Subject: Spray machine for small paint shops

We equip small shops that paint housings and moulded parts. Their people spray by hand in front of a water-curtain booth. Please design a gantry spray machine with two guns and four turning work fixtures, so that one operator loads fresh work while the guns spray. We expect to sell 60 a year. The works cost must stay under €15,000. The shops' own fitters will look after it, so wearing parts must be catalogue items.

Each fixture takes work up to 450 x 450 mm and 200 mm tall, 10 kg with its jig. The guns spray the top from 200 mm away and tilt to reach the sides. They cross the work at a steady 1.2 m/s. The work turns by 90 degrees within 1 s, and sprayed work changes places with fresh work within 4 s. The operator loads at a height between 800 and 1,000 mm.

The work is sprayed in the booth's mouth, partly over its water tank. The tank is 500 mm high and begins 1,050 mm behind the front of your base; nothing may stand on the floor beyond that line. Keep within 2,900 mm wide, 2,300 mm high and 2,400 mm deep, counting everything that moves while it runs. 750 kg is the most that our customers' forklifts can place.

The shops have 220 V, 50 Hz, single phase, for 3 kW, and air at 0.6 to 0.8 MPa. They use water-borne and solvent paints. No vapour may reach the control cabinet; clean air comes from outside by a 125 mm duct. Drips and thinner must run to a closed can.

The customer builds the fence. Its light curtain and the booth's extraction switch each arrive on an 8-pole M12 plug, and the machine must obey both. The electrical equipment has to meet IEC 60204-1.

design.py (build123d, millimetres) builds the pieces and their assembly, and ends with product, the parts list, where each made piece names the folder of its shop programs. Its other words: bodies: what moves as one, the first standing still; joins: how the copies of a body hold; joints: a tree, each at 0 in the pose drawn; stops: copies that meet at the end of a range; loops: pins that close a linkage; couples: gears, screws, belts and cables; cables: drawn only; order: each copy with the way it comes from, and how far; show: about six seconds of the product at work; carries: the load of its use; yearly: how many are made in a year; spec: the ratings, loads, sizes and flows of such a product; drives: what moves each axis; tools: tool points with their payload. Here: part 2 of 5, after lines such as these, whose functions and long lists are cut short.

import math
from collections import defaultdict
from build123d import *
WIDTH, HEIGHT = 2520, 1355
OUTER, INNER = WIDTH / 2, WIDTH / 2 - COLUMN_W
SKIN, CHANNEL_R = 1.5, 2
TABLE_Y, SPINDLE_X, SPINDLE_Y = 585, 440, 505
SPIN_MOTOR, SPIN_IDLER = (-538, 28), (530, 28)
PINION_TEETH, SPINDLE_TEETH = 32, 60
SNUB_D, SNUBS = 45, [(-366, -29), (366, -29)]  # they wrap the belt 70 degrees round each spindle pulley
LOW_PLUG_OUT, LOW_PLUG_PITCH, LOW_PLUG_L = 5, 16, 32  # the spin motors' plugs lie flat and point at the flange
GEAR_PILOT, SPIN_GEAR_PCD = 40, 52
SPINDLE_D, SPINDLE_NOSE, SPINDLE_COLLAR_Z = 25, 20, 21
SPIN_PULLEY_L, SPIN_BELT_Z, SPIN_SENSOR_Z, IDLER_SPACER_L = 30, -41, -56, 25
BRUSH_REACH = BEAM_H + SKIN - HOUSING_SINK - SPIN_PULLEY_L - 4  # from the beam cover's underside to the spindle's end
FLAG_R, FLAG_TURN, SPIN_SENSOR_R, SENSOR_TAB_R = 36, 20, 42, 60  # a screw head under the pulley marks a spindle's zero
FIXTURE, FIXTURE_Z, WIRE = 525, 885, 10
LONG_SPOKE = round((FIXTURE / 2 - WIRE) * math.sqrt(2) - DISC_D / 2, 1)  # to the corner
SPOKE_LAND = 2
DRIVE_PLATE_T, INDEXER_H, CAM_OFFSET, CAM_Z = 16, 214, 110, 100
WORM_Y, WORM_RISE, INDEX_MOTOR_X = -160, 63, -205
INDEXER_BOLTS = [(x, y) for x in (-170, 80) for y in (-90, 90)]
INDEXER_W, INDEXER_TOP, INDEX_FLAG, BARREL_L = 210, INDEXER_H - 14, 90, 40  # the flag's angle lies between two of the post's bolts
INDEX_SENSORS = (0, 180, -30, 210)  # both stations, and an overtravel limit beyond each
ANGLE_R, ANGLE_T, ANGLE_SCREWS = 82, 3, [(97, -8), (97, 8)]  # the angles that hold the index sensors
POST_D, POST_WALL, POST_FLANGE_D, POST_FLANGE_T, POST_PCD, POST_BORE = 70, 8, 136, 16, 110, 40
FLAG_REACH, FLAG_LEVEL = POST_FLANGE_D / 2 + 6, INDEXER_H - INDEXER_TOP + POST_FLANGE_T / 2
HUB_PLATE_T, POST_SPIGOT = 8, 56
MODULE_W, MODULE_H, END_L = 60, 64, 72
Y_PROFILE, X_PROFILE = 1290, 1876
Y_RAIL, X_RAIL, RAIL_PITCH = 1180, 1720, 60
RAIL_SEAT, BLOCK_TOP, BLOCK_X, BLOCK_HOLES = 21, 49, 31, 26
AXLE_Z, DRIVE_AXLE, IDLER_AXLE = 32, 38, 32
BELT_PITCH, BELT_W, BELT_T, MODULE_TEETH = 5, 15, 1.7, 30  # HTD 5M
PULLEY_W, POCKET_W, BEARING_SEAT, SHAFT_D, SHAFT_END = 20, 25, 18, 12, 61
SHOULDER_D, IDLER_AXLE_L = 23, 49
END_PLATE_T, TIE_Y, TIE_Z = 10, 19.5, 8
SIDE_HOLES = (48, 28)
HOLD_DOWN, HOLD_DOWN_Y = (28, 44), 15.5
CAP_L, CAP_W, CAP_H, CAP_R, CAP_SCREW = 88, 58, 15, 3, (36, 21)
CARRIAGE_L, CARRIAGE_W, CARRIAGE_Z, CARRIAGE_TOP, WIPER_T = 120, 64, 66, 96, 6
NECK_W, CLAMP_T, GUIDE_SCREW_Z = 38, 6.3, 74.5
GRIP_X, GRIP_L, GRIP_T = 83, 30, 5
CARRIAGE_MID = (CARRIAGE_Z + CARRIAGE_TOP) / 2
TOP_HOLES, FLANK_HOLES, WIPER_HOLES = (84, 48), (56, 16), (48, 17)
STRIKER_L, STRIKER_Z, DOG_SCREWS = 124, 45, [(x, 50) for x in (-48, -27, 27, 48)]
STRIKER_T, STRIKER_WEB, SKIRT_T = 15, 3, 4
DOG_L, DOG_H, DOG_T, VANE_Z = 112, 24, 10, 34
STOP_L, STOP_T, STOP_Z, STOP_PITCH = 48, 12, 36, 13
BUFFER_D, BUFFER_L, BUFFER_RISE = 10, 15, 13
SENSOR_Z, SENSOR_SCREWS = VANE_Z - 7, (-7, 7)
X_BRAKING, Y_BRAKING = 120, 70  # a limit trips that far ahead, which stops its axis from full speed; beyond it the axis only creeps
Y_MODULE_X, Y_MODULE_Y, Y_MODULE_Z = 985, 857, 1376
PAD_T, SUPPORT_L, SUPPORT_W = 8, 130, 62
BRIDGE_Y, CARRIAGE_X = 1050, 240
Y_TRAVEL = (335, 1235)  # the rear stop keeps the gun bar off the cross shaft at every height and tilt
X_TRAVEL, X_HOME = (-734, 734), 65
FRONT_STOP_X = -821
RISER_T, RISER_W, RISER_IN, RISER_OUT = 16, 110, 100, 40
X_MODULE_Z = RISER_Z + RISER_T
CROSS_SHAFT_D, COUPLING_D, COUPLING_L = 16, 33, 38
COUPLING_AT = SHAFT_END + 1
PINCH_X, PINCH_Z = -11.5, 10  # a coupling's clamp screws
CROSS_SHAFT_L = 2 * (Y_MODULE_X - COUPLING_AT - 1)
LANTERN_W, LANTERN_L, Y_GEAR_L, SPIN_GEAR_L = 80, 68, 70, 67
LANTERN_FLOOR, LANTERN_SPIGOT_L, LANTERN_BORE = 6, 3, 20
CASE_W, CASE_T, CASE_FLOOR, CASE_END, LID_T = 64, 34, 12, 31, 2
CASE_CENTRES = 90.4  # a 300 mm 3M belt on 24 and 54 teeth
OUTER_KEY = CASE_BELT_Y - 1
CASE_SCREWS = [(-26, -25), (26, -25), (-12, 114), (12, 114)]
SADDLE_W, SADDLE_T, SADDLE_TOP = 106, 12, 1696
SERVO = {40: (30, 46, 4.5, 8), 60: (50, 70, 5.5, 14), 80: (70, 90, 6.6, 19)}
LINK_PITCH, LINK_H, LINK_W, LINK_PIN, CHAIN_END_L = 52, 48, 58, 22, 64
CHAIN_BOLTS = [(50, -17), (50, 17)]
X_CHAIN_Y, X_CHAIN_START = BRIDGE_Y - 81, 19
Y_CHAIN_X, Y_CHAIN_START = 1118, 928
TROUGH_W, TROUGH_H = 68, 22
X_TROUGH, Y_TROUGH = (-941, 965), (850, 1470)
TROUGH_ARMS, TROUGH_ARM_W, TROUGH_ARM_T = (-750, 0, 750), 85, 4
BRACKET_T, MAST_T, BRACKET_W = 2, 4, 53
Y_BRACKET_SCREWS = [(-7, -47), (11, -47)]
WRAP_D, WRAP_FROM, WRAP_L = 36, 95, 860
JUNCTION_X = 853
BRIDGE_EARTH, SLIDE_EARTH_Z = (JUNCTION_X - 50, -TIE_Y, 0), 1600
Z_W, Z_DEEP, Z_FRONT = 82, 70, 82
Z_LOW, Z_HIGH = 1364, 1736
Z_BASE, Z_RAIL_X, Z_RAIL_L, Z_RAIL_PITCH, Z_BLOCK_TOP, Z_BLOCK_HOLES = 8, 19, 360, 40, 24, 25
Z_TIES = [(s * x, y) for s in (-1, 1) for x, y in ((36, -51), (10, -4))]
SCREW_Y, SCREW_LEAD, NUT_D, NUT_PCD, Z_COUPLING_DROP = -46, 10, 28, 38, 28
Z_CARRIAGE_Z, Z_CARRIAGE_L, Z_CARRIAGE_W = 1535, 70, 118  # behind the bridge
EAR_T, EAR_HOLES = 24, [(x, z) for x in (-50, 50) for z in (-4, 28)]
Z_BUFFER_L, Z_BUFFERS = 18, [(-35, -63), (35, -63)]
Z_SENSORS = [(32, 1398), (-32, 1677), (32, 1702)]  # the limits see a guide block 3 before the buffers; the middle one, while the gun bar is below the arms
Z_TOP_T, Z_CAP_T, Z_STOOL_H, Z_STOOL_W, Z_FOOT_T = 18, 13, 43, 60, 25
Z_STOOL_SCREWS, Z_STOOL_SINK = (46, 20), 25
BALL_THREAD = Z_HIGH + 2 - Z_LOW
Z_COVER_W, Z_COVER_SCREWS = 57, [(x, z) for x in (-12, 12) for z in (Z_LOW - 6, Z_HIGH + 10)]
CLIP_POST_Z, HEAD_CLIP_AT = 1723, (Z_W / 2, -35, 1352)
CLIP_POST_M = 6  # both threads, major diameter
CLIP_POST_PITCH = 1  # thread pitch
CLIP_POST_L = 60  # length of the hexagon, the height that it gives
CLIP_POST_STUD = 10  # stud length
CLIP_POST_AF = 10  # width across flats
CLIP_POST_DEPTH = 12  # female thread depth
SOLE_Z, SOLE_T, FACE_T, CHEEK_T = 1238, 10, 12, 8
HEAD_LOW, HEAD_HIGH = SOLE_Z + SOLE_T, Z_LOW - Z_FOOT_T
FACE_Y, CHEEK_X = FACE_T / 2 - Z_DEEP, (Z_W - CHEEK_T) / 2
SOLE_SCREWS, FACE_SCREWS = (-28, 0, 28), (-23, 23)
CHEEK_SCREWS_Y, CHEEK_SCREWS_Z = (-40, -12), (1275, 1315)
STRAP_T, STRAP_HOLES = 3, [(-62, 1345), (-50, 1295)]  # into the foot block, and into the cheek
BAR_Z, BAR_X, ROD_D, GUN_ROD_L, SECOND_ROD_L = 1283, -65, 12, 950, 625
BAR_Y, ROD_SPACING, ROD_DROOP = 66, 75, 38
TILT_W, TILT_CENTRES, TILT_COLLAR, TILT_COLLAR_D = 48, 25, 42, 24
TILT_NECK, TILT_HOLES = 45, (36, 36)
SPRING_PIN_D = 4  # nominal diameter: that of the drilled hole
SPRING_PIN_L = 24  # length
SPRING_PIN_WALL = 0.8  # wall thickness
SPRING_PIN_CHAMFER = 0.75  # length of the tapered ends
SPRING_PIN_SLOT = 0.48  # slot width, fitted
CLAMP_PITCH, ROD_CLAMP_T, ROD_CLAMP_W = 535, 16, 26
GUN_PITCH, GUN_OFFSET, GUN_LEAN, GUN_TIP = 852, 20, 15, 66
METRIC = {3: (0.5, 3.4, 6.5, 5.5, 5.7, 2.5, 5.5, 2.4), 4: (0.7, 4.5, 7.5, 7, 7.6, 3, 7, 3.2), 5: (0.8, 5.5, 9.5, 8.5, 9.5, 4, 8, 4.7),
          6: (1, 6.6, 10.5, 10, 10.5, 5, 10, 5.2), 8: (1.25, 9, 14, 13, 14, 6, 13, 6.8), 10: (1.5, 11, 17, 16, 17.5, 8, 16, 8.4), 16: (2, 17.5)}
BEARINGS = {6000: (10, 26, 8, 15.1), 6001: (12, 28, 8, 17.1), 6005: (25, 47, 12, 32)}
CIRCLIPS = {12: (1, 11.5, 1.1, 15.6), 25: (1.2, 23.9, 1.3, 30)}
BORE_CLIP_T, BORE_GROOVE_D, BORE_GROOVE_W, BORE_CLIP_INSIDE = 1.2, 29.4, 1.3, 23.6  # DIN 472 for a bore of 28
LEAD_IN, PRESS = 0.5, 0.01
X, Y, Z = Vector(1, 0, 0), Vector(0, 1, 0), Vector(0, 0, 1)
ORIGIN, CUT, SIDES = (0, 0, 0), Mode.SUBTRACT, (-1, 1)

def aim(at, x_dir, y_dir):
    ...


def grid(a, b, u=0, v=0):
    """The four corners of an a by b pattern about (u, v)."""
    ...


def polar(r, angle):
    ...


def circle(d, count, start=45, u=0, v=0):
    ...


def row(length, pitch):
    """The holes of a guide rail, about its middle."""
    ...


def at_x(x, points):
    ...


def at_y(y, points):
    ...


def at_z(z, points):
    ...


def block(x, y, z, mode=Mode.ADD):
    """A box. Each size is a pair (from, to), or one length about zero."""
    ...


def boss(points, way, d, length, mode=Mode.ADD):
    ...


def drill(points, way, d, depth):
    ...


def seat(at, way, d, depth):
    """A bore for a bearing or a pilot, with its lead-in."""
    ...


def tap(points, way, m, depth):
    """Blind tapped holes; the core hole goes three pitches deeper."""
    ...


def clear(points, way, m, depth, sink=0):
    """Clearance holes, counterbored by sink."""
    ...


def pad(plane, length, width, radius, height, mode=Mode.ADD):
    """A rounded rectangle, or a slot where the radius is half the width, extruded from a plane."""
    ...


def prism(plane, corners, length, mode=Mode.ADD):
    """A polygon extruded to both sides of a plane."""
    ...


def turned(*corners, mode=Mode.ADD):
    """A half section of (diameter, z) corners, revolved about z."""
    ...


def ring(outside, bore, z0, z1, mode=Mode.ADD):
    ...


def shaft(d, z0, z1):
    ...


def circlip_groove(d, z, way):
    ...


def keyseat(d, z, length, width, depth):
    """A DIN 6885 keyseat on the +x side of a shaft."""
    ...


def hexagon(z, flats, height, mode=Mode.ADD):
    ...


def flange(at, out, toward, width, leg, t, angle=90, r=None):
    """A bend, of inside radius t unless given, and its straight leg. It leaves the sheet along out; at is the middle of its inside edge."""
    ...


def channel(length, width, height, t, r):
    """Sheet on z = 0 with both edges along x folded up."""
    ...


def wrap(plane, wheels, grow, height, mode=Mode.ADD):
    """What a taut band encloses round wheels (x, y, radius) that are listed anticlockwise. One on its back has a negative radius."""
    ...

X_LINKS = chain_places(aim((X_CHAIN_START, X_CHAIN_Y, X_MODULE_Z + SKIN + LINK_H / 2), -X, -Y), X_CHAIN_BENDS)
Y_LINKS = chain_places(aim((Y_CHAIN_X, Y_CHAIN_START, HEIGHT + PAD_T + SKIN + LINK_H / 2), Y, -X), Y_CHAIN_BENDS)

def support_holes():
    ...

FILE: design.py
def make_long_spoke():
    with BuildPart() as p:
        boss([ORIGIN], X, WIRE, LONG_SPOKE - SPOKE_LAND / 2)
        for s in SIDES:  # a chisel point fits the rim's corner
            prism(Plane.XZ, [(LONG_SPOKE, 0), (LONG_SPOKE, s * WIRE), (LONG_SPOKE - WIRE, s * WIRE)], 2 * WIRE, CUT)
    return p.part


# ---------------------------------------------------------------- belt modules


def mirrored(half):
    """A whole outline from its right half."""
    return half + [(-u, v) for u, v in reversed(half)]


def notch(u, v):
    return [(u, v - 1), (u - 1, v), (u, v + 1)]


MODULE_SECTION = mirrored([(29, 0), (30, 1), *notch(30, 30), *notch(30, 52), (30, 63), (29, 64), (20, 64), (20, 60), (25, 60), (25, RAIL_SEAT)])
MODULE_VOID = mirrored([(10, 5), (10, 13)])  # the belt returns through it
Z_SECTION = mirrored([(41, 0), (41, -56), (31, -56), (31, -47), (37, -44), (37, -Z_BASE)])
Y_STROKE = tuple(y - Y_MODULE_Y for y in Y_TRAVEL)


def stop_places(stroke, dog, side):
    """Place and side of the two stops that carry the buffers."""
    return [(x + s * (dog / 2 + BUFFER_L + STOP_L / 2), side) for s, x in zip(SIDES, stroke)]


def limit_places(ends, vane, braking):
    return [x + s * (vane / 2 - braking) for s, x in zip(SIDES, ends)]


# The bridge's buffers stand behind it, where the saddle meets them, and the stop on its front backs up the left one
STOP_PLACES = {"left Y": stop_places(Y_STROKE, DOG_L, 1), "right Y": stop_places(Y_STROKE, DOG_L, -1),
               "X": [*stop_places(X_TRAVEL, STRIKER_L, 1), (FRONT_STOP_X, -1)]}
X_WINDOW = [s * (INNER - GUN_ROD_L / 2) - BAR_X for s in SIDES]  # where the gun rod would meet the arms
# Side and places: two limits and home, and on X two inner limits, which count unless the gun bar is below the arms. The saddle trips those of X
SENSOR_PLACES = {"left Y": (1, []), "right Y": (-1, [*limit_places(Y_STROKE, DOG_L, Y_BRAKING), Y_STROKE[1] - 200]),
                 "X": (1, sorted([*limit_places(X_TRAVEL, STRIKER_L, X_BRAKING), *limit_places(X_WINDOW, STRIKER_L, X_BRAKING), X_HOME]))}


def hold_down_holes(length):
    return [(s * (length / 2 - x), side * HOLD_DOWN_Y) for s in SIDES for x in HOLD_DOWN for side in SIDES]


def module_profile(name, length, rail):
    """The extrusion with its holes."""
    prism(Plane.YZ, MODULE_SECTION, length)
    prism(Plane.YZ, MODULE_VOID, length, CUT)
    drill([(x, 0, RAIL_SEAT) for x in row(rail, RAIL_PITCH)], -Z, 4, 9)
    clear(at_z(RAIL_SEAT, hold_down_holes(length)), -Z, 5, RAIL_SEAT)
    for s in SIDES:
        tap([(s * length / 2, side * TIE_Y, TIE_Z) for side in SIDES], X * -s, 6, 16)
    for x, side in STOP_PLACES[name]:
        drill([(x + k * STOP_PITCH, side * MODULE_W / 2, STOP_Z) for k in (-1, 0, 1)], Y * -side, 4, 6)
    side, places = SENSOR_PLACES[name]
    for x in places:
        drill([(x + u, side * MODULE_W / 2, SENSOR_Z) for u in SENSOR_SCREWS], Y * -side, 3, 6)


def make_left_profile():
    with BuildPart() as p:
        module_profile("left Y", Y_PROFILE, Y_RAIL)
    return p.part


def make_right_profile():
    with BuildPart() as p:
        module_profile("right Y", Y_PROFILE, Y_RAIL)
    return p.part


def make_bridge_profile():
    with BuildPart() as p:
        module_profile("X", X_PROFILE, X_RAIL)
        tap([(x, s * TIE_Y, 0) for x in (*TROUGH_ARMS, JUNCTION_X) for s in SIDES], Z, 5, 10)
        tap([BRIDGE_EARTH], Z, 4, 9)
    return p.part


def cap_holes():
    return [(CAP_SCREW[0], s * CAP_SCREW[1]) for s in SIDES]


def tie_holes():
    return [(s * TIE_Y, TIE_Z) for s in SIDES]


def make_drive_block():
    with BuildPart() as p:
        block((0, END_L), MODULE_W, (0, MODULE_H))
        pad(Plane.XY, 2 * (END_L - 5), POCKET_W, 8.5, MODULE_H, CUT)
        for s in SIDES:
            seat((DRIVE_AXLE, s * MODULE_W / 2, AXLE_Z), Y * -s, BEARINGS[6001][1] - PRESS, MODULE_W / 2)
            drill([(DRIVE_AXLE, s * BEARING_SEAT, AXLE_Z)], Y * -s, BORE_GROOVE_D, BORE_GROOVE_W)
            tap(at_y(s * MODULE_W / 2, grid(*SIDE_HOLES, DRIVE_AXLE, AXLE_Z)), Y * -s, 5, 11)
        clear(at_x(END_L, tie_holes()), -X, 6, END_L, END_L - 26)
        tap(at_z(MODULE_H, cap_holes()), -Z, 4, 9)
    return p.part


def make_idler_block():
    length = END_L - END_PLATE_T
    with BuildPart() as p:
        block((0, length), MODULE_W, (0, MODULE_H))
        pad(Plane((0, 0, AXLE_Z), Z, X), MODULE_H - 6, POCKET_W, 8.5, length, CUT)
        pad(Plane((IDLER_AXLE - 10, 0, AXLE_Z), Y, X), MODULE_W - 4, SHAFT_D + 0.2, 4.5, length, CUT)  # the axle slides in this slot
        clear(at_x(0, tie_holes()), X, 6, length)
        tap(at_z(MODULE_H, cap_holes()), -Z, 4, 9)
    return p.part


def make_end_plate():
    with BuildPart() as p:
        block((0, END_PLATE_T), MODULE_W, (0, MODULE_H))
        clear(at_x(END_PLATE_T, tie_holes()), -X, 6, END_PLATE_T, 6)
        clear([(END_PLATE_T, s * TIE_Y, AXLE_Z) for s in SIDES], -X, 5, END_PLATE_T, 5.5)
        drill([(0, 0, AXLE_Z), (0, 0, MODULE_H - 7)], X, 4.5, END_PLATE_T)  # sight holes for the belt's tracking
    return p.part


def make_pulley_cap():
    with BuildPart() as p:
        pad(Plane((END_L - 2 - CAP_L / 2, 0, 0)), CAP_L, CAP_W, 4, CAP_H)
        fillet(p.edges().group_by(Axis.Z)[-1], CAP_R)
        pad(Plane((END_L - 2 - CAP_L / 2, 0, 0)), CAP_L - 8, 28, 6.5, CAP_H - 4, CUT)
        clear(at_z(CAP_H, cap_holes()), -Z, 4, CAP_H, 7)
    return p.part


def pulley_shaft(low):
    shaft(SHAFT_D + PRESS, low, SHAFT_END)  # k6
    for z in (0, OUTER_KEY):
        keyseat(SHAFT_D, z, 16, 4, 2.5)
    for s in SIDES:
        circlip_groove(SHAFT_D, s * (BEARING_SEAT + BEARINGS[6001][2]), s)


def make_pulley_shaft():
    with BuildPart() as p:
        pulley_shaft(-MODULE_W / 2)
    return p.part


def make_through_shaft():
    with BuildPart() as p:
        pulley_shaft(-SHAFT_END)
    return p.part


def make_idler_axle():
    with BuildPart() as p:
        shaft(SHAFT_D + PRESS, -IDLER_AXLE_L / 2, IDLER_AXLE_L / 2)  # k6
        for s in SIDES:
            circlip_groove(SHAFT_D, s * PULLEY_W / 2, s)
        drill([(-SHAFT_D, 0, s * TIE_Y) for s in SIDES], X, 5, 2 * SHAFT_D)
    return p.part


def guide_holes():
    return [hole for s in SIDES for hole in grid(BLOCK_HOLES, BLOCK_HOLES, s * BLOCK_X)]


def grip_holes(x=0):
    return [(x, s * BLOCK_HOLES / 2) for s in SIDES]


def make_belt_grip():  # it lies beyond the carriage, so a belt is changed through the profile's slot
    with BuildPart() as p:
        block(GRIP_L, NECK_W, (0, GRIP_T))
        block(GRIP_L, BELT_W + 1, (0, BELT_T), CUT)
        clear(at_z(0, grip_holes()), Z, 4, GRIP_T)
    return p.part


def make_belt_clamp():  # six teeth of each belt end lie in its grooves
    with BuildPart() as p:
        block(2 * GRIP_X + GRIP_L + 4, NECK_W, (0, CLAMP_T))
        with BuildSketch(Plane.XY.offset(CLAMP_T)):
            with GridLocations(2 * GRIP_X, 1, 2, 1), GridLocations(BELT_PITCH, 1, 6, 1):
                SlotOverall(BELT_W + 3.6, 3.4, rotation=90)
        extrude(amount=-2.2, mode=CUT)
        clear(at_z(0, guide_holes()), Z, 4, CLAMP_T)
        drill(at_z(0, grip_holes(-GRIP_X) + grip_holes(GRIP_X)), Z, 4, CLAMP_T)
    return p.part


def make_carriage():
    low = BLOCK_TOP + CLAMP_T
    with BuildPart() as p:
        block(CARRIAGE_L, CARRIAGE_W, (CARRIAGE_Z, CARRIAGE_TOP))
        block(CARRIAGE_L, NECK_W, (low, CARRIAGE_Z))
        block(CARRIAGE_L, BELT_W + 1, (low, low + BELT_T), CUT)
        clear(at_z(CARRIAGE_TOP, guide_holes()), -Z, 4, CARRIAGE_TOP - low, CARRIAGE_TOP - GUIDE_SCREW_Z)
        tap(at_z(CARRIAGE_TOP, grid(*TOP_HOLES)), -Z, 6, 15)
        for s in SIDES:
            tap(at_y(s * CARRIAGE_W / 2, grid(*FLANK_HOLES, v=CARRIAGE_MID)), Y * -s, 5, 11)
            tap(at_x(s * CARRIAGE_L / 2, grid(*WIPER_HOLES, v=CARRIAGE_MID)), X * -s, 3, 8)
    return p.part


def make_carriage_cap():
    with BuildPart() as p:
        pad(Plane.XY, CARRIAGE_W - 2, CARRIAGE_TOP - CARRIAGE_Z - 2, 2, WIPER_T)
        clear(at_z(WIPER_T, grid(*WIPER_HOLES)), -Z, 3, WIPER_T, 3)
    return p.part


def make_striker():
    """It carries the dog behind its skirt."""
    with BuildPart() as p:
        block(STRIKER_L, (-STRIKER_T, 0), (STRIKER_Z, CARRIAGE_TOP - 1))
        block(STRIKER_L, (SKIRT_T - STRIKER_T, 0), (STRIKER_Z, VANE_Z + DOG_H + 0.5), CUT)
        clear(at_y(-STRIKER_T, grid(*FLANK_HOLES, v=CARRIAGE_MID)), Y, 5, STRIKER_T, STRIKER_T - STRIKER_WEB)
        clear(at_y(-STRIKER_T, DOG_SCREWS), Y, 4, SKIRT_T)
    return p.part


def make_dog():  # its ends meet the buffers, and its lower edge passes 1 over the sensors
    with BuildPart() as p:
        block(DOG_L, (0, DOG_T), (VANE_Z, VANE_Z + DOG_H))
        drill(at_y(0, DOG_SCREWS), Y, 4, DOG_T)
    return p.part


def buffer_seat(end):
    return end * STOP_L / 2, -STOP_T / 2, BUFFER_RISE


def make_end_stop():
    with BuildPart() as p:
        pad(Plane((0, 0, 6), X, -Y), STOP_L, 30, 3, STOP_T)
        clear([(k * STOP_PITCH, -STOP_T, 0) for k in (-1, 0, 1)], Y, 4, STOP_T, 5)
        for s in SIDES:
            tap([buffer_seat(s)], X * -s, 4, 10)
    return p.part


def make_support_block():
    height = Y_MODULE_Z - HEIGHT - PAD_T
    with BuildPart() as p:
        block(SUPPORT_L, SUPPORT_W, (0, height))
        clear(at_z(0, support_holes()), Z, 5, height)
    return p.part


def make_riser():
    with BuildPart() as p:
        block((-RISER_IN, RISER_OUT), RISER_W, (0, RISER_T))
        for x, y in grid(*TOP_HOLES[::-1]):  # the slots take up what welding leaves in the arms' span
            for width, z in ((METRIC[6][1], 0), (METRIC[6][2], RISER_T - 8)):
                pad(Plane((x, y, z)), width + 4, width, width / 2, RISER_T, CUT)
        drill([(x - Y_MODULE_X, y, 0) for x, y in hold_down_holes(X_PROFILE) if x > 0] + at_z(0, Y_BRACKET_SCREWS), Z, 5, RISER_T)
    return p.part


def make_cross_shaft():
    with BuildPart() as p:
        boss([(-CROSS_SHAFT_L / 2, 0, 0)], X, CROSS_SHAFT_D, CROSS_SHAFT_L)
    return p.part


def make_lantern():  # joins the Y reducer to the right drive block
    with BuildPart() as p:
        pad(Plane.XY, LANTERN_W, LANTERN_W, 6, LANTERN_L)
        block(LANTERN_W, (-LANTERN_W / 2, 1 - AXLE_Z), (0, 6), CUT)  # clears the support block
        boss([ORIGIN], -Z, BEARINGS[6001][1] - 0.04, LANTERN_SPIGOT_L)  # centres it in the bearing's bore
        drill([(0, 0, LANTERN_FLOOR)], Z, COUPLING_D + 4, LANTERN_L)
        drill([(0, 0, LANTERN_FLOOR)], -Z, LANTERN_BORE, LANTERN_L)
        seat((0, 0, LANTERN_L), -Z, GEAR_PILOT, 4)
        clear(at_z(LANTERN_L, grid(*SIDE_HOLES)), -Z, 5, LANTERN_L, LANTERN_L - 30)
        tap(at_z(LANTERN_L, circle(SERVO[80][1], 4)), -Z, 6, 13)
        drill([(PINCH_X, LANTERN_W / 2, COUPLING_AT - MODULE_W / 2 + s * PINCH_Z) for s in SIDES], -Y, 9, LANTERN_W / 2)
    return p.part


def make_belt_case():
    with BuildPart() as p:
        pad(Plane((0, CASE_CENTRES / 2, 0)), CASE_W, CASE_CENTRES + 2 * CASE_END, 3, CASE_T)
        wrap(Plane.XY.offset(CASE_FLOOR), [(0, 0, 28.5), (0, CASE_CENTRES, 17)], 0, CASE_T, CUT)
        drill([ORIGIN], Z, 20, CASE_FLOOR)
        drill([(0, CASE_CENTRES, 0)], Z, 30, CASE_FLOOR)  # the motor comes out with its pulley
        drill([(0, CASE_CENTRES, 0)], Z, SERVO[60][0] + 2, 4)  # it shifts 0.75 each way on its M4 screws to tension the belt
        tap(at_z(0, circle(SERVO[60][1], 4, v=CASE_CENTRES)), Z, 4, 11)
        clear(at_z(CASE_T, grid(*SIDE_HOLES)), -Z, 5, CASE_T, CASE_T - 6)
        tap(at_z(CASE_T, CASE_SCREWS), -Z, 3, 8)
    return p.part


def make_belt_case_lid():
    with BuildPart() as p:
        pad(Plane((0, CASE_CENTRES / 2, 0)), CASE_W, CASE_CENTRES + 2 * CASE_END, 3, LID_T)
        clear(at_z(0, CASE_SCREWS), Z, 3, LID_T)
    return p.part


def trough(span, start, way):
    """A chain's trough; the chain leaves its first pivot, at start, along way."""
    channel(span[1] - span[0], TROUGH_W, TROUGH_H, SKIN, CHANNEL_R)
    clear([(start - way * x - sum(span) / 2, y, 0) for x, y in CHAIN_BOLTS], Z, 4, SKIN)


def make_bridge_trough():
    with BuildPart() as p:
        trough(X_TROUGH, X_CHAIN_START, -1)
    return p.part


def make_arm_trough():
    with BuildPart() as p:
        trough(Y_TROUGH, Y_CHAIN_START, 1)
    return p.part


def make_trough_arm():
    with BuildPart() as p:
        block(TROUGH_ARM_W, (X_CHAIN_Y - BRIDGE_Y - TROUGH_W / 2, MODULE_W / 2 + 12), (-TROUGH_ARM_T, 0))  # the sensors' leads lie on its tail
        clear([(0, s * TIE_Y, 0) for s in SIDES], -Z, 5, TROUGH_ARM_T)
    return p.part


def make_carriage_bracket():
    """It stands on the X carriage and carries the chain's moving end."""
    t, front = MAST_T, -44
    pivot = X_LINKS[-1].position - Vector(CARRIAGE_X, BRIDGE_Y, X_MODULE_Z + CARRIAGE_TOP)
    top, middle = pivot.Z - LINK_H / 2, (BRACKET_W - SADDLE_W) / 2
    with BuildPart() as p:
        block(SADDLE_W, (front + 2 * t, -12), (0, t))
        flange((middle, front + 2 * t, t), -Y, Z, BRACKET_W, top - 4 * t, t)
        flange((middle, front, top - 2 * t), Z, -Y, BRACKET_W, front - t - pivot.Y + LINK_W / 2, t)
        clear([(x, y, 0) for x, y in grid(*TOP_HOLES) if y < 0], Z, 6, t)
        clear([(pivot.X + x, pivot.Y + y, top) for x, y in CHAIN_BOLTS], -Z, 4, t)
    return p.part


def make_bridge_bracket():
    """It lies on the right riser and carries the Y chain's moving end."""
    t, front = BRACKET_T, -RISER_W / 2 - 4
    pivot = Y_LINKS[-1].position - Vector(Y_MODULE_X, BRIDGE_Y, 0)
    left, right = -16, pivot.X + LINK_W / 2
    with BuildPart() as p:
        block((left, right), (front, -MODULE_W / 2 - 4), (0, t))
        block((RISER_OUT + 5, right), (front, 0), (0, t))
        flange(((left + right) / 2, front, 0), -Y, -Z, right - left, 12, t)
        clear(at_z(0, Y_BRACKET_SCREWS), Z, 5, t)
        clear([(pivot.X + y, pivot.Y - x, 0) for x, y in CHAIN_BOLTS], Z, 4, t)
    return p.part


# ---------------------------------------------------------------- Z slide and head


def make_saddle():
    """Its foot carries the Z carriage and trips the X sensors; the plate above keeps the harness off the moving slide."""
    nook = (SADDLE_W / 2, CARRIAGE_TOP - 1)
    with BuildPart() as p:
        with BuildSketch(Plane.XZ) as outline:
            Polygon(*mirrored([(STRIKER_L / 2, VANE_Z), (STRIKER_L / 2, nook[1]), nook, (SADDLE_W / 2, SADDLE_TOP - X_MODULE_Z)]), align=None)
            fillet([v for v in outline.vertices() if (round(abs(v.X)), round(v.Y)) == nook], 6.5)
        extrude(amount=-SADDLE_T)
        clear(at_y(SADDLE_T, grid(*FLANK_HOLES, v=CARRIAGE_MID)), -Y, 5, SADDLE_T, 6)
        drill([(x, 0, Z_CARRIAGE_Z + z - X_MODULE_Z) for x, z in EAR_HOLES], Y, 6, SADDLE_T)
    return p.part


def z_guide_holes():
    return [hole for s in SIDES for hole in grid(Z_BLOCK_HOLES, Z_BLOCK_HOLES, s * Z_RAIL_X)]


def make_z_carriage():
    half, front = Z_CARRIAGE_W / 2, 2 - Z_DEEP
    with BuildPart() as p:
        block(72, (-Z_BLOCK_TOP - 8, -Z_BLOCK_TOP), Z_CARRIAGE_L)
        block(52, (front, -Z_BLOCK_TOP), Z_CARRIAGE_L)
        block(Z_CARRIAGE_W, (front, EAR_T - Z_FRONT), Z_CARRIAGE_L)
        for s in SIDES:  # the ears reach round the cover strip
            block((s * 37, s * half), (-Z_FRONT, front), Z_CARRIAGE_L)
        seat((0, SCREW_Y, Z_CARRIAGE_L / 2), -Z, NUT_D, Z_CARRIAGE_L)
        tap(at_z(Z_CARRIAGE_L / 2, circle(NUT_PCD, 4, v=SCREW_Y)), -Z, 5, 11)
        clear(at_y(front, z_guide_holes()), Y, 3, -front - Z_BLOCK_TOP, -front - Z_BLOCK_TOP - 4.5)
        clear(at_y(-Z_FRONT, EAR_HOLES), Y, 6, EAR_T)
    return p.part


def make_z_profile():
    length, middle = Z_HIGH - Z_LOW, (Z_HIGH + Z_LOW) / 2
    with BuildPart() as p:
        prism(Plane.XY, Z_SECTION, length)
        drill([(s * Z_RAIL_X, 0, z) for s in SIDES for z in row(Z_RAIL_L, Z_RAIL_PITCH)], -Y, 3, Z_BASE)
        drill([(x, 0, z - middle) for x, z in Z_SENSORS], -Y, 8, Z_BASE)
        drill([(0, 0, SLIDE_EARTH_Z - middle)], -Y, 4, Z_BASE)
        drill([(0, 0, CLIP_POST_Z - middle)], -Y, CLIP_POST_M, Z_BASE)
        for s in SIDES:
            tap(at_z(s * length / 2, Z_TIES), Z * -s, 4, 11)
    return p.part


def make_z_top_block():
    with BuildPart() as p:
        block(Z_W, (-Z_DEEP, 0), (0, Z_TOP_T))
        drill([(0, SCREW_Y, 0)], Z, SHOULDER_D, Z_TOP_T)
        seat((0, SCREW_Y, Z_TOP_T), -Z, BEARINGS[6001][1] - PRESS, 2 * BEARINGS[6001][2])
        clear(at_z(0, Z_TIES), Z, 4, Z_TOP_T)
        tap(at_z(Z_TOP_T, grid(*Z_STOOL_SCREWS, v=SCREW_Y)), -Z, 4, 10)
        tap(at_z(0, Z_BUFFERS), Z, 4, 9)
        tap([(x, -Z_DEEP, z - Z_HIGH) for x, z in Z_COVER_SCREWS if z > Z_HIGH], Y, 3, 7)
    return p.part


def make_z_bearing_cap():
    with BuildPart() as p:
        block(Z_COVER_W, Z_COVER_W, (0, Z_CAP_T))
        drill([ORIGIN], Z, SHOULDER_D, Z_CAP_T)
        drill([(0, 0, 7)], Z, COUPLING_D + 4, Z_CAP_T)
        clear(at_z(0, grid(*Z_STOOL_SCREWS)), Z, 4, Z_CAP_T)
    return p.part


def make_z_motor_stool():
    with BuildPart() as p:
        pad(Plane.XY, Z_STOOL_W, Z_STOOL_W, 2, Z_STOOL_H)
        drill([ORIGIN], Z, COUPLING_D + 4, Z_STOOL_H)
        seat((0, 0, Z_STOOL_H), -Z, SERVO[60][0], 4)
        tap(at_z(Z_STOOL_H, circle(SERVO[60][1], 4)), -Z, 5, 11)
        clear(at_z(Z_STOOL_H, grid(*Z_STOOL_SCREWS)), -Z, 4, Z_STOOL_H, Z_STOOL_SINK)
        drill([(PINCH_X, Z_STOOL_W / 2, Z_STOOL_H - Z_COUPLING_DROP + PINCH_Z)], -Y, 9, Z_STOOL_W / 2)  # key to the coupling
    return p.part

def make_z_foot_block():
    with BuildPart() as p:
        block(Z_W, (-Z_DEEP, 0), (-Z_FOOT_T, 0))
        drill([(0, SCREW_Y, 0)], -Z, 21, Z_FOOT_T)
        seat((0, SCREW_Y, 0), -Z, BEARINGS[6000][1] - PRESS, BEARINGS[6000][2])
        clear(at_z(0, Z_TIES), -Z, 4, Z_FOOT_T)
        clear([(x, FACE_Y, 0) for x in FACE_SCREWS], -Z, 5, Z_FOOT_T, 9)
        tap(at_z(0, Z_BUFFERS), -Z, 4, 9)
        tap([(*HEAD_CLIP_AT[:2], HEAD_CLIP_AT[2] - Z_LOW)], -X, 5, 13)
        for s in SIDES:
            tap([(s * Z_W / 2, STRAP_HOLES[0][0], STRAP_HOLES[0][1] - Z_LOW)], X * -s, 5, 10)
        tap([(x, -Z_DEEP, z - Z_LOW) for x, z in Z_COVER_SCREWS if z < Z_LOW], Y, 3, 7)
    return p.part


def make_z_cover():
    middle = (Z_HIGH + Z_LOW) / 2
    with BuildPart() as p:
        block(Z_COVER_W, (-LID_T, 0), (Z_LOW - 11 - middle, Z_HIGH + Z_TOP_T - 1 - middle))
        clear([(x, 0, z - middle) for x, z in Z_COVER_SCREWS], -Y, 3, LID_T)
    return p.part


def make_head_face():
    height = HEAD_HIGH - HEAD_LOW
    with BuildPart() as p:
        block(Z_W, FACE_T, (0, height))
        tap([(x, 0, height) for x in FACE_SCREWS], -Z, 5, 11)
        tap([(x, 0, 0) for x in SOLE_SCREWS], Z, 5, 11)
        clear([(s * CHEEK_X, -FACE_T / 2, z - HEAD_LOW) for s in SIDES for z in CHEEK_SCREWS_Z], Y, 4, FACE_T)
    return p.part


def make_head_sole():
    with BuildPart() as p:
        block(Z_W, (-Z_DEEP, 0), (0, SOLE_T))
        clear([(x, FACE_Y, 0) for x in SOLE_SCREWS], Z, 5, SOLE_T)
        clear([(s * CHEEK_X, y, 0) for s in SIDES for y in CHEEK_SCREWS_Y], Z, 4, SOLE_T)
    return p.part


def make_head_strap():  # it holds the head if the face's screws fail
    (top_y, top_z), (low_y, low_z) = STRAP_HOLES
    with BuildPart() as p:
        block(STRAP_T, (top_y - 7, low_y + 7), (low_z - 8, top_z + 8))
        clear(at_x(-STRAP_T / 2, STRAP_HOLES), X, 5, STRAP_T)
    return p.part


def cheek():
    """A side of the head, about the gun bar's axis."""
    front, back, low, high, nose = FACE_Y + FACE_T / 2 - BAR_Y, -BAR_Y, HEAD_LOW - BAR_Z, HEAD_HIGH - BAR_Z, 26
    with BuildSketch(Plane.YZ) as outline:
        Polygon((front, low), (nose, low), (nose, nose), (back, nose), (back, high), (front + 13, high), (front + 13, high - 14), (front, high - 14), align=None)
        fillet([v for v in outline.vertices() if v.X > 0 or (v.X > front + 1 and v.Y < high - 1)], 7)
    extrude(outline.sketch, CHEEK_T / 2, both=True)
    tap([(0, front, z - BAR_Z) for z in CHEEK_SCREWS_Z], Y, 4, 9)
    tap([(0, y - BAR_Y, low) for y in CHEEK_SCREWS_Y], Z, 4, 11)
    drill([(-CHEEK_T / 2, STRAP_HOLES[1][0] - BAR_Y, STRAP_HOLES[1][1] - BAR_Z)], X, 5, CHEEK_T)


def make_drive_cheek():
    with BuildPart() as p:
        cheek()
        drill([(-CHEEK_T / 2, 0, 0)], X, 24, CHEEK_T)
        clear(at_x(-CHEEK_T / 2, grid(*TILT_HOLES)), X, 5, CHEEK_T)
    return p.part


def make_bearing_cheek():
    with BuildPart() as p:
        cheek()
        seat((CHEEK_T / 2, 0, 0), -X, 18, CHEEK_T)
    return p.part


def make_gun_rod():
    with BuildPart() as p:
        boss([(-GUN_ROD_L / 2, 0, 0)], X, ROD_D, GUN_ROD_L)
        drill([(-TILT_COLLAR, -ROD_D / 2, 0)], Y, SPRING_PIN_D, ROD_D)  # H12, for the worm wheel's spring pin
    return p.part


def make_second_rod():
    with BuildPart() as p:
        boss([(-SECOND_ROD_L / 2, 0, 0)], X, ROD_D, SECOND_ROD_L)
    return p.part


def make_rod_clamp():
    with BuildPart() as p:
        pad(Plane((-ROD_CLAMP_T / 2, ROD_SPACING / 2, 0), Y, X), ROD_SPACING + 32, ROD_CLAMP_W, 3, ROD_CLAMP_T)
        drill([(-ROD_CLAMP_T / 2, y, 0) for y in (0, ROD_SPACING)], X, ROD_D + 0.1, ROD_CLAMP_T)
        drill([(-ROD_CLAMP_T / 2, ROD_SPACING / 2, 0)], X, 4, ROD_CLAMP_T)  # for the guns' earth
        drill([ORIGIN], -Y, 6, 16)
        drill([(0, ROD_SPACING, 0)], Y, 6, 16)
    return p.part


# ---------------------------------------------------------------- bought parts


def make_cap_screw(m, length):
    with BuildPart() as p:
        head = METRIC[m][3]
        turned((0, -length), (0.8 * m, -length), (m, 0.1 * m - length), (m, 0), (head, 0), (head, 0.9 * m), (head - 0.2 * m, m), (0, m))
        hexagon(0.45 * m, METRIC[m][5], m, CUT)
    return p.part


def make_button_screw(m, length):
    with BuildPart() as p:
        head = METRIC[m][4]
        turned((0, -length), (m, -length), (m, 0), (head, 0), (0.9 * head, 0.22 * m), (0.8 * m, 0.55 * m), (0, 0.55 * m))
        hexagon(0.15 * m, 0.6 * m, m, CUT)
    return p.part


def make_set_screw(m, length):
    with BuildPart() as p:
        turned((0, -length), (0.7 * m, -length), (m, 0.15 * m - length), (m, 0), (0, 0))
        hexagon(-0.45 * m, m / 2, m, CUT)
    return p.part


def make_nut(m):
    with BuildPart() as p:
        flats, height = METRIC[m][6:]
        hexagon(0, flats, height)
        boss([(0, 0, height)], Z, 0.9 * flats, 1 + 0.2 * m)  # the nylon insert's collar
        drill([ORIGIN], Z, m, 2 * m)
    return p.part


def make_sensor_nut():
    with BuildPart() as p:
        hexagon(0, 13, 4)
        drill([ORIGIN], Z, 8, 4)
    return p.part


def make_washer(outside, bore, thickness):
    with BuildPart() as p:
        ring(outside, bore, 0, thickness)
    return p.part


def make_inner_ring(size):
    bore, _, width, shoulder = BEARINGS[size]
    with BuildPart() as p:
        ring(shoulder, bore, 0, width)
    return p.part


def make_outer_ring(size):
    _, outside, width, shoulder = BEARINGS[size]
    with BuildPart() as p:
        ring(outside, outside - 5, 0, width)
        ring(outside - 5, shoulder + 0.1, 0.3, width - 0.3)  # balls and seals
    return p.part


def make_circlip(d):
    thickness, groove, _, outside = CIRCLIPS[d]
    with BuildPart() as p:
        ring(outside, groove, 0, thickness)
        block(d / 6, (-d, 0), (0, thickness), CUT)
    return p.part


def make_bore_circlip():
    with BuildPart() as p:
        ring(BORE_GROOVE_D, BORE_CLIP_INSIDE, 0, BORE_CLIP_T)
        block(8, (-BORE_GROOVE_D, 0), (0, BORE_CLIP_T), CUT)
    return p.part


def make_key(width, height, length):
    with BuildPart() as p:
        with BuildSketch():
            SlotOverall(length, width)
        extrude(amount=height)
        chamfer(p.faces().sort_by(Axis.Z)[0].edges() + p.faces().sort_by(Axis.Z)[-1].edges(), 0.2)
    return p.part


def make_spindle_seal():
    with BuildPart() as p:
        turned((47.15, 0), (47.15, 7), (30, 7), (30, 6), (33, 5), (30, 2), (33, 0.5), (35, 1), (35, 5), (43, 5), (43, 0))
    return p.part


def make_rod_bush():
    with BuildPart() as p:
        turned((ROD_D + 0.05, -CHEEK_T), (18.05, -CHEEK_T), (18.05, 0), (24, 0), (24, 3), (ROD_D + 0.05, 3))
    return p.part


def tip_radius(teeth, pitch=BELT_PITCH):
    return round(teeth * pitch / (2 * math.pi) - {5: 0.57, 3: 0.38}[pitch], 2)


def pulley(teeth, bore, key=0, hub=0, hub_l=8, pitch=BELT_PITCH, width=PULLEY_W, flanges=SIDES):
    """An HTD pulley about its teeth's middle, with the keyway at +x and the hub at +z."""
    r = tip_radius(teeth, pitch)
    with BuildSketch() as wheel:
        Circle(r)
        with PolarLocations(r - 0.13 * pitch, teeth):
            Circle(0.31 * pitch, mode=CUT)
    extrude(wheel.sketch, width / 2 - 1, both=True)
    for s in flanges:
        boss([(0, 0, s * width / 2)], Z * -s, 2 * r + pitch, 1)
    if hub:
        boss([(0, 0, width / 2)], Z, hub, hub_l)
    drill([(0, 0, -width)], Z, bore + 0.02, 3 * width)
    if key:
        block((0, bore / 2 + {4: 1.8, 5: 2.3, 8: 3.3}[key]), key, 3 * width, CUT)


def make_drive_pulley():
    with BuildPart() as p:
        pulley(MODULE_TEETH, SHAFT_D, 4)
        drill([ORIGIN], Y, 4, 30)
    return p.part


def make_idler_pulley():
    with BuildPart() as p:
        pulley(MODULE_TEETH, 24)
        for s in SIDES:
            drill([(0, 0, s * PULLEY_W / 2)], Z * -s, BEARINGS[6001][1] - 0.02, BEARINGS[6001][2])
    return p.part


def make_motor_pulley():
    with BuildPart() as p:
        pulley(24, SERVO[60][3], hub=26, pitch=3, width=18)
        for way in (X, Y):
            drill([(0, 0, 13)], way, 4, 30)
    return p.part


def make_reduction_pulley():
    with BuildPart() as p:
        pulley(54, SHAFT_D, 4, pitch=3, width=18, flanges=())  # the belt slides on
        drill([ORIGIN], Y, 4, 30)
    return p.part


def make_spin_pinion():
    with BuildPart() as p:
        pulley(PINION_TEETH, 14, 5, hub=26)
        drill([(0, 0, 14)], Y, 4, 30)
    return p.part


def make_spindle_pulley():
    with BuildPart() as p:
        pulley(SPINDLE_TEETH, SPINDLE_D, 8, hub=36, hub_l=SPIN_PULLEY_L - PULLEY_W)
        drill([(*polar(FLAG_R, FLAG_TURN), -PULLEY_W / 2)], Z, 6, 14)
    return p.part


def make_spin_idler():
    with BuildPart() as p:
        pulley(PINION_TEETH, 15.1)
        ring(20.1, 15, -6.05, 6.05, CUT)
    return p.part


def make_snub_roller():
    with BuildPart() as p:
        ring(SNUB_D, 15.1, -PULLEY_W / 2, PULLEY_W / 2)
        ring(20.1, 15, -6.05, 6.05, CUT)
    return p.part


def make_earthing_brush():  # holder and carbon as one; the spring inside is left off
    with BuildPart() as p:
        hexagon(-6, 13, 6)
        boss([(0, 0, -6)], -Z, 10, 12)
        boss([ORIGIN], Z, 8, 8)
        boss([(0, 0, 8)], Z, 5, BRUSH_REACH - 8)
    return p.part


def make_spin_idler_core():
    with BuildPart() as p:
        ring(15, 10.1, -12, 12)
        ring(20, 15, -6, 6)
    return p.part


def belt(wheels, thickness=BELT_T):
    """The band with its cords; the teeth are left off"""
    wrap(Plane.XY.offset(-BELT_W / 2), wheels, thickness, BELT_W)
    wrap(Plane.XY.offset(-BELT_W / 2), wheels, 0, BELT_W, CUT)


def make_module_belt(length):  # its ends lie under the two grips; it is drawn closed
    with BuildPart() as p:
        belt([(x, 0, tip_radius(MODULE_TEETH)) for x in (-length / 2 - IDLER_AXLE, length / 2 + DRIVE_AXLE)])
    return p.part


def make_reduction_belt():
    with BuildPart() as p:
        belt([(0, 0, tip_radius(54, 3)), (0, CASE_CENTRES, tip_radius(24, 3))], 1.2)
    return p.part


def make_spin_belt():
    small, large = tip_radius(PINION_TEETH), tip_radius(SPINDLE_TEETH)
    snubs = [(*at, -SNUB_D / 2 - BELT_T) for at in SNUBS]
    with BuildPart() as p:
        belt([(*SPIN_MOTOR, small), (-SPINDLE_X, 0, large), *snubs, (SPINDLE_X, 0, large), (*SPIN_IDLER, small)])
    return p.part


def make_coupling(lower, upper, step=0, keyed=False):
    with BuildPart() as p:
        shaft(COUPLING_D, -COUPLING_L / 2, COUPLING_L / 2)
        ring(COUPLING_D, COUPLING_D - 3, -3, 3, CUT)
        drill([(0, 0, step)], -Z, lower, COUPLING_L)
        drill([(0, 0, step)], Z, upper, COUPLING_L)
        block((0, -COUPLING_D), 1.5, COUPLING_L, CUT)
        if keyed:
            block((0, lower / 2 + 1.8), 4, (-COUPLING_L, 0), CUT)
            block((0, upper / 2 + 2.3), 5, (0, COUPLING_L), CUT)
        clear([(PINCH_X, 16, s * PINCH_Z) for s in SIDES], -Y, 4, 16, 12)
        drill([(PINCH_X, 0, s * PINCH_Z) for s in SIDES], -Y, 4, 16)
    return p.part


def rail_section(height, play=0):
    side, waist = 7.5 + play, 6 + play
    return mirrored([(side, 0), (side, 0.45 * height), (waist, 0.58 * height), (waist, 0.68 * height), (side, 0.8 * height), (side, height + play)])


def make_guide_rail(length):
    with BuildPart() as p:
        prism(Plane.YZ, rail_section(15), length)
        clear([(x, 0, 15) for x in row(length, RAIL_PITCH)], -Z, 4, 15, 5.3)
    return p.part


def make_guide_block():
    with BuildPart() as p:
        block(39.4, 34, (4.3, 28))
        block(61.4, 33, (4.3, 27))
        prism(Plane.YZ, rail_section(15, 0.05), 62, CUT)
        drill(at_z(28, grid(BLOCK_HOLES, BLOCK_HOLES)), -Z, 4, 5)
    return p.part


def make_z_rail():
    with BuildPart() as p:
        prism(Plane.YZ, rail_section(10), Z_RAIL_L)
        clear([(x, 0, 10) for x in row(Z_RAIL_L, Z_RAIL_PITCH)], -Z, 3, 10, 4.5)
    return p.part


def make_z_block():
    with BuildPart() as p:
        block(43.4, 32, (4, 16))
        block(58.8, 31, (4, 15.4))
        prism(Plane.YZ, rail_section(10, 0.05), 60, CUT)
        drill(at_z(16, grid(Z_BLOCK_HOLES, Z_BLOCK_HOLES)), -Z, 3, 4)
    return p.part


def make_ball_screw():
    """The fixed bearings' shoulder lies on z = 0, the thread below."""
    with BuildPart() as p:
        shaft(16, -BALL_THREAD, 0)
        shaft(12, -1, 25)
        shaft(10, -BALL_THREAD - 10, 40)
    return p.part


def make_ball_nut():
    with BuildPart() as p:
        ring(48, 16, 0, 10)
        block(50, 40, 30, Mode.INTERSECT)
        ring(NUT_D - 0.03, 16, -47, 0)
        clear(at_z(0, circle(NUT_PCD, 4)), Z, 5, 10)
    return p.part


def make_lock_nut():
    with BuildPart() as p:
        boss([ORIGIN], Z, 16, 1)
        hexagon(1, 17, 7)
        drill([ORIGIN], Z, 12, 8)
    return p.part


def make_buffer(d, length):
    with BuildPart() as p:
        shaft(d, 0, length)
        boss([ORIGIN], -Z, 4, 8)
    return p.part


def servo_sockets(frame, length):
    """The mouths of the power and the encoder socket."""
    return [(frame / 2 + 8, 0, 30 - length), (frame / 2 + 8, 0, 11 - length)]


def low_plugs(frame, length):
    return [(frame / 2 + LOW_PLUG_OUT, s * LOW_PLUG_PITCH / 2, LOW_PLUG_L - length) for s in SIDES]


def make_servo(frame, length, rotor=0, low=False):
    """The flange's face lies on z = 0, the stator and encoder below it, the sockets at +x."""
    pilot, pcd, hole, d = SERVO[frame]
    with BuildPart() as p:
        pad(Plane.XY.offset(20 - length), frame, frame, 3, length - 20)
        pad(Plane.XY.offset(-length), frame - 2, frame - 2, 3, 20)
        drill(at_z(-7, circle(pcd + 5, 4)), -Z, 2 * hole + 5, length)
        drill(at_z(0, circle(pcd, 4)), -Z, hole, 7)
        boss([ORIGIN], Z, pilot - 0.04, 3)
        if low:
            for x, y, z in low_plugs(frame, length):
                block((frame / 2 - 2, x + LOW_PLUG_OUT), (y - 7, y + 7), (4 - length, z))
        else:
            boss(servo_sockets(frame, length), -X, 14, 10)
        drill([(0, 0, 3)], -Z, d + 0.1, length - 5)
        drill([(0, 0, -11.9)], -Z, (rotor or frame / 2) + 1, length - 39.8)
    return p.part


def make_servo_rotor(frame, length, reach=30, keyway=False, rotor=0):
    with BuildPart() as p:
        shaft(SERVO[frame][3], 9 - length, reach)
        if keyway:
            keyseat(SERVO[frame][3], 16, 22, 5, 3)
        boss([(0, 0, -12)], -Z, rotor or frame / 2, length - 40)
    return p.part


def planetary_case(frame, d, length, output):
    boss([ORIGIN], -Z, d, length)
    boss([ORIGIN], Z, GEAR_PILOT - 0.04, 3)
    drill([(0, 0, 3)], -Z, output + 0.1, 20)
    drill([(0, 0, -9.9)], -Z, 45, length - 27.8)
    drill([(0, 0, -length)], Z, 24, 32)
    drill([(0, 0, -length)], Z, SERVO[frame][0], 3.5)


def make_y_reducer():
    with BuildPart() as p:
        pad(Plane.XY.offset(-9), LANTERN_W, LANTERN_W, 6, 9)
        planetary_case(80, 78, Y_GEAR_L, CROSS_SHAFT_D)
        clear(at_z(0, circle(SERVO[80][1], 4)), -Z, 6, 9)
    return p.part


def make_spin_reducer():
    with BuildPart() as p:
        planetary_case(60, 60, SPIN_GEAR_L, 14)
        drill(at_z(0, circle(SPIN_GEAR_PCD, 4)), -Z, 5, 8)
    return p.part


def make_planet_carrier(frame, d, length, key=0):
    with BuildPart() as p:
        shaft(d, -11, 35)
        boss([(0, 0, -10)], -Z, 44, length - 28)
        drill([(0, 0, 18 - length)], Z, SERVO[frame][3] + 0.4, 12.5)  # the sun wheel runs here
        if key:
            pad(Plane((0, 0, 20), Z, X), 20, key, key / 2, d / 2 + 2)
    return p.part


def make_tilt_reducer():
    """About the middle of its hollow output, which lies along x; the worm passes below."""
    with BuildPart() as p:
        pad(Plane((-TILT_W / 2, 0, -11), Y, X), 66, 70, 8, TILT_W)
        boss([(TILT_W / 2, 0, 0)], X, 23.8, 3)
        block(40, (-TILT_NECK, -20), (-TILT_CENTRES - 20, 20 - TILT_CENTRES))
        drill([(-TILT_W, 0, 0)], X, 17.1, 2 * TILT_W)
        drill([(-8.1, 0, 0)], X, 43, 16.2)
        drill([(0, -TILT_NECK, -TILT_CENTRES)], Y, 12, TILT_NECK + 22)
        drill([(0, -TILT_NECK, -TILT_CENTRES)], Y, SERVO[40][0], 3.5)
        drill(at_x(TILT_W / 2, grid(*TILT_HOLES)), -X, 5, 10)
    return p.part


def make_tilt_wheel():
    with BuildPart() as p:
        boss([(-8, 0, 0)], X, 41, 16)
        boss([(-TILT_COLLAR, 0, 0)], X, 17, TILT_COLLAR + TILT_W / 2)
        boss([(-TILT_COLLAR - 5, 0, 0)], X, TILT_COLLAR_D, 10)
        drill([(-60, 0, 0)], X, ROD_D + 0.03, 120)
        drill([(-TILT_COLLAR, -TILT_COLLAR_D / 2, 0)], Y, SPRING_PIN_D, TILT_COLLAR_D)
    return p.part


def make_spring_pin_pin():
    with BuildPart() as pin:
        with Locations((0, 0, -SPRING_PIN_L / 2)):
            Cylinder(SPRING_PIN_D / 2, SPRING_PIN_L)
            chamfer(pin.edges().filter_by(GeomType.CIRCLE), SPRING_PIN_CHAMFER, 0.5 * SPRING_PIN_WALL)
            Cylinder(SPRING_PIN_D / 2 - SPRING_PIN_WALL, SPRING_PIN_L, mode=Mode.SUBTRACT)
        with Locations((0, -SPRING_PIN_D / 2, -SPRING_PIN_L / 2)):
            Box(SPRING_PIN_SLOT, SPRING_PIN_D, SPRING_PIN_L, mode=Mode.SUBTRACT)
    return pin.part


# The sensor angles round the turret, and last the one behind the cam that sees its dwell
ANGLE_PLACES = [*(Pos(0, 0, INDEXER_TOP) * Rot(0, 0, INDEX_FLAG + turn) for turn in INDEX_SENSORS), aim((-CAM_OFFSET, INDEXER_W / 2, CAM_Z), X, -Z)]


def angle_holes():
    """The mouths of each angle's two holes, and their way."""
    return [([plane.from_local_coords(hole) for hole in ANGLE_SCREWS], -plane.z_dir) for plane in map(Plane, ANGLE_PLACES)]


def make_indexer():
    """It stands on z = 0 about its turret's axis; the cam lies along y."""
    with BuildPart() as p:
        block((-190, 100), INDEXER_W, (0, INDEXER_TOP))
        drill(at_z(16, [(x + math.copysign(6, x), y + math.copysign(6, y)) for x, y in INDEXER_BOLTS]), Z, 40, INDEXER_H)
        clear(at_z(0, INDEXER_BOLTS), Z, 10, 16)
        for points, way in angle_holes():
            drill(points, way, 5, 12)
        drill([ORIGIN], Z, 70.1, INDEXER_H)
        drill([(0, 0, CAM_Z - 20.1)], Z, 124, 40.2)
        drill([(-CAM_OFFSET, -INDEXER_W / 2, CAM_Z)], Y, 30.1, INDEXER_W)
        drill([(-CAM_OFFSET, -50.1, CAM_Z)], Y, 102, 100.2)
    return p.part


def make_indexer_turret():
    with BuildPart() as p:
        ring(70, POST_BORE, 10, INDEXER_H - 13)
        ring(120, 70, CAM_Z - 20, CAM_Z + 20)
        ring(POST_FLANGE_D, POST_BORE, INDEXER_H - 13, INDEXER_H)
        drill([(0, 0, INDEXER_H)], -Z, POST_SPIGOT, 4)
        drill(at_z(INDEXER_H, circle(POST_PCD, 6, 0)), -Z, 8, 12)
    return p.part


def make_indexer_cam():
    tail = INDEXER_W / 2 + FLAG_LEVEL + 3
    with BuildPart() as p:
        boss([(0, tail, 0)], -Y, 2 * FLAG_REACH, 6)
        block((0, FLAG_REACH), (0, tail), (-FLAG_REACH, 0), Mode.INTERSECT)  # the timing cam spans the dwell
        boss([(0, tail, 0)], -Y, 30, tail + 40 - WORM_Y)
        boss([(0, -50, 0)], Y, 98, 100)
        boss([(0, WORM_Y - 14, 0)], Y, 104, 28)  # worm wheel
    return p.part


def make_index_reducer():
    """About its wheel's middle; the worm lies above, along x."""
    face = INDEX_MOTOR_X + CAM_OFFSET
    with BuildPart() as p:
        pad(Plane((0, -50, 15), X, Y), 144, 174, 24, 100)
        boss([(0, 50, 0)], Y, 80, -WORM_Y - 155)
        boss([(face, 0, WORM_RISE)], X, 105, 26)  # IEC 71 B14 flange
        drill([(0, -42, 0)], Y, 30.1, 120)
        drill([(0, -15, 0)], Y, 110, 30)
        drill([(face, 0, WORM_RISE)], X, 24, 150)
    return p.part


def make_index_motor():
    with BuildPart() as p:
        turned((0, 0), (105, 0), (105, -20), (120, -24), (120, -150), (138, -150), (138, -250), (116, -263), (0, -263))  # the brake lies under the cowl
        with BuildSketch(Plane.XY.offset(-28)):
            with PolarLocations(63, 20):
                Rectangle(12, 3)
        extrude(amount=-118)
        block(90, (50, 112), (-125, -35))
        drill([ORIGIN], -Z, 20.1, 190)
        drill([(0, 0, -39.9)], -Z, 66, 90.2)
    return p.part


def make_index_rotor():
    with BuildPart() as p:
        shaft(20, -185, 140)
        boss([(0, 0, -40)], -Z, 65, 90)
    return p.part


def link_cheeks(x, reach, outer):
    """A pair of round-ended side plates about a pivot at x; the pin turns in the outer ones and snaps into the inner."""
    half = LINK_W / 2
    low, high = (half - 3, half) if outer else (half - 6.2, half - 3.2)
    for s in SIDES:
        boss([(x, s * low, 0)], Y * s, LINK_H, 3)
        block((x, x + reach), (s * low, s * high), LINK_H)
        drill([(x, s * low, 0)], Y * s, LINK_PIN + 0.3 if outer else LINK_PIN - 6, 3)


def make_chain_pin():
    with BuildPart() as p:
        turned((0, -6.2), (LINK_PIN - 6, -6.2), (LINK_PIN - 6, -3.2), (LINK_PIN, -3.2), (LINK_PIN, 0.2), (LINK_PIN - 2, 0.8), (0, 0.8))
    return p.part


def link_frame(span):
    block(span, LINK_W, LINK_H)
    block(span, LINK_W - 12.4, LINK_H - 7, CUT)


def make_chain_link():  # the stops inside the pivots are left off
    middle = LINK_PITCH / 2
    with BuildPart() as p:
        link_frame((middle - 1.5, middle + 1.5))
        link_cheeks(0, middle, True)
        link_cheeks(LINK_PITCH, -middle, False)
        for s in SIDES:
            block((middle, middle + 10), LINK_W - 10, (s * (LINK_H / 2 - 3.5), s * LINK_H / 2))
    return p.part


def make_chain_end(outer):
    """It lies along +x from its pivot, and is bolted down through its floor."""
    start = LINK_PITCH / 2 - 1.5
    with BuildPart() as p:
        link_frame((start, CHAIN_END_L))
        block((start, CHAIN_END_L), LINK_W - 12.4, (0, LINK_H), CUT)
        link_cheeks(0, LINK_PITCH / 2, outer)
        clear(at_z(0, CHAIN_BOLTS), -Z, 4, LINK_H)
    return p.part


def make_spiral_wrap():
    with BuildPart() as p:
        turns = [corner for z in range(0, WRAP_L, 20) for corner in ((WRAP_D, z), (WRAP_D, z + 18), (WRAP_D - 1.2, z + 19))]
        turned((WRAP_D - 2.4, 0), *turns, (WRAP_D - 2.4, WRAP_L))
    return p.part


def make_p_clip(d, width, wall, legs, m, arm):
    """Its screw stands on the origin, and the bundle runs along y. Band and liner are drawn as one"""
    eye = [(arm, -width / 2, d / 2 + wall)]
    with BuildPart() as p:
        boss([ORIGIN], Z, width, legs)
        block((0, arm), width, (0, legs))
        boss(eye, Y, d + 2 * wall, width)
        drill(eye, Y, d, width)
        clear([ORIGIN], Z, m, legs)
    return p.part


def make_clip_post_standoff():
    up, down = (Align.CENTER, Align.CENTER, Align.MIN), (Align.CENTER, Align.CENTER, Align.MAX)
    with BuildPart() as standoff:
        Cylinder(0.59 * CLIP_POST_AF, CLIP_POST_L, align=up)
        chamfer(standoff.edges().filter_by(GeomType.CIRCLE), 0.08 * CLIP_POST_AF)  # turned ends, which cut the hexagon's corners
        with BuildSketch():
            RegularPolygon(CLIP_POST_AF / 2, 6, major_radius=False, rotation=30)
        extrude(amount=CLIP_POST_L, mode=Mode.INTERSECT)
        with Locations((0, 0, CLIP_POST_L)):
            Cylinder(CLIP_POST_M / 2, CLIP_POST_DEPTH, align=down, mode=Mode.SUBTRACT)  # female thread, at its major diameter
        Cylinder(CLIP_POST_M / 2 - 0.65 * CLIP_POST_PITCH, 1.5 * CLIP_POST_PITCH, align=down)  # undercut
        with Locations((0, 0, -1.5 * CLIP_POST_PITCH)):
            Cylinder(CLIP_POST_M / 2, CLIP_POST_STUD - 1.5 * CLIP_POST_PITCH, align=down)  # stud
        chamfer(standoff.edges().group_by(Axis.Z)[0], 0.6 * CLIP_POST_PITCH)
    return standoff.part


def make_gun_body():
    """The needle lies along z with the nozzle down; the rod passes behind it. Its spring, air ways and paint way are left off"""
    with BuildPart() as p:
        turned((0, -50), (26, -50), (26, -30), (18, -26), (18, -14), (30, -10), (30, 24), (24, 28), (0, 28))
        pad(Plane((-13, GUN_OFFSET - 4, 0), Y, X), 40, 26, 6, 26)
        boss([(-27, 0, -42)], X, 15, 54)  # atomising air at one side, fan air at the other
        boss([(0, 0, 16)], -Y, 11, 24)  # trigger air
        drill([(-15, GUN_OFFSET, 0)], X, ROD_D + 0.1, 30)
        drill([(0, GUN_OFFSET, 0)], Y, 6, 20)
        turned((0, -50), (4.2, -50), (4.2, 0), (22.2, 0), (22.2, 22), (4.2, 22), (4.2, 28), (0, 28), mode=CUT)
    return p.part


def make_gun_needle():
    with BuildPart() as p:
        turned((0, 2 - GUN_TIP), (4, 10 - GUN_TIP), (4, 1), (22, 1), (22, 7), (4, 7), (4, 27), (0, 27))
    return p.part


def make_gun_knob():
    with BuildPart() as p:
        turned((0, 28), (16, 28), (16, 38), (26, 40), (26, 56), (18, 63), (0, 64))
    return p.part


def make_air_cap():
    with BuildPart() as p:
        turned((4.2, -50), (22, -50), (22, -52), (30, -52), (30, -61), (22, -GUN_TIP), (1.3, -GUN_TIP), (1.3, 4 - GUN_TIP), (4.2, 10 - GUN_TIP))
        for s in SIDES:  # the horns flatten the cone to a fan
            prism(Plane.YZ, [(s * 5, 1 - GUN_TIP), (s * 11, 1 - GUN_TIP), (s * 11, -6 - GUN_TIP), (s * 8, -6 - GUN_TIP)], 8)
    return p.part
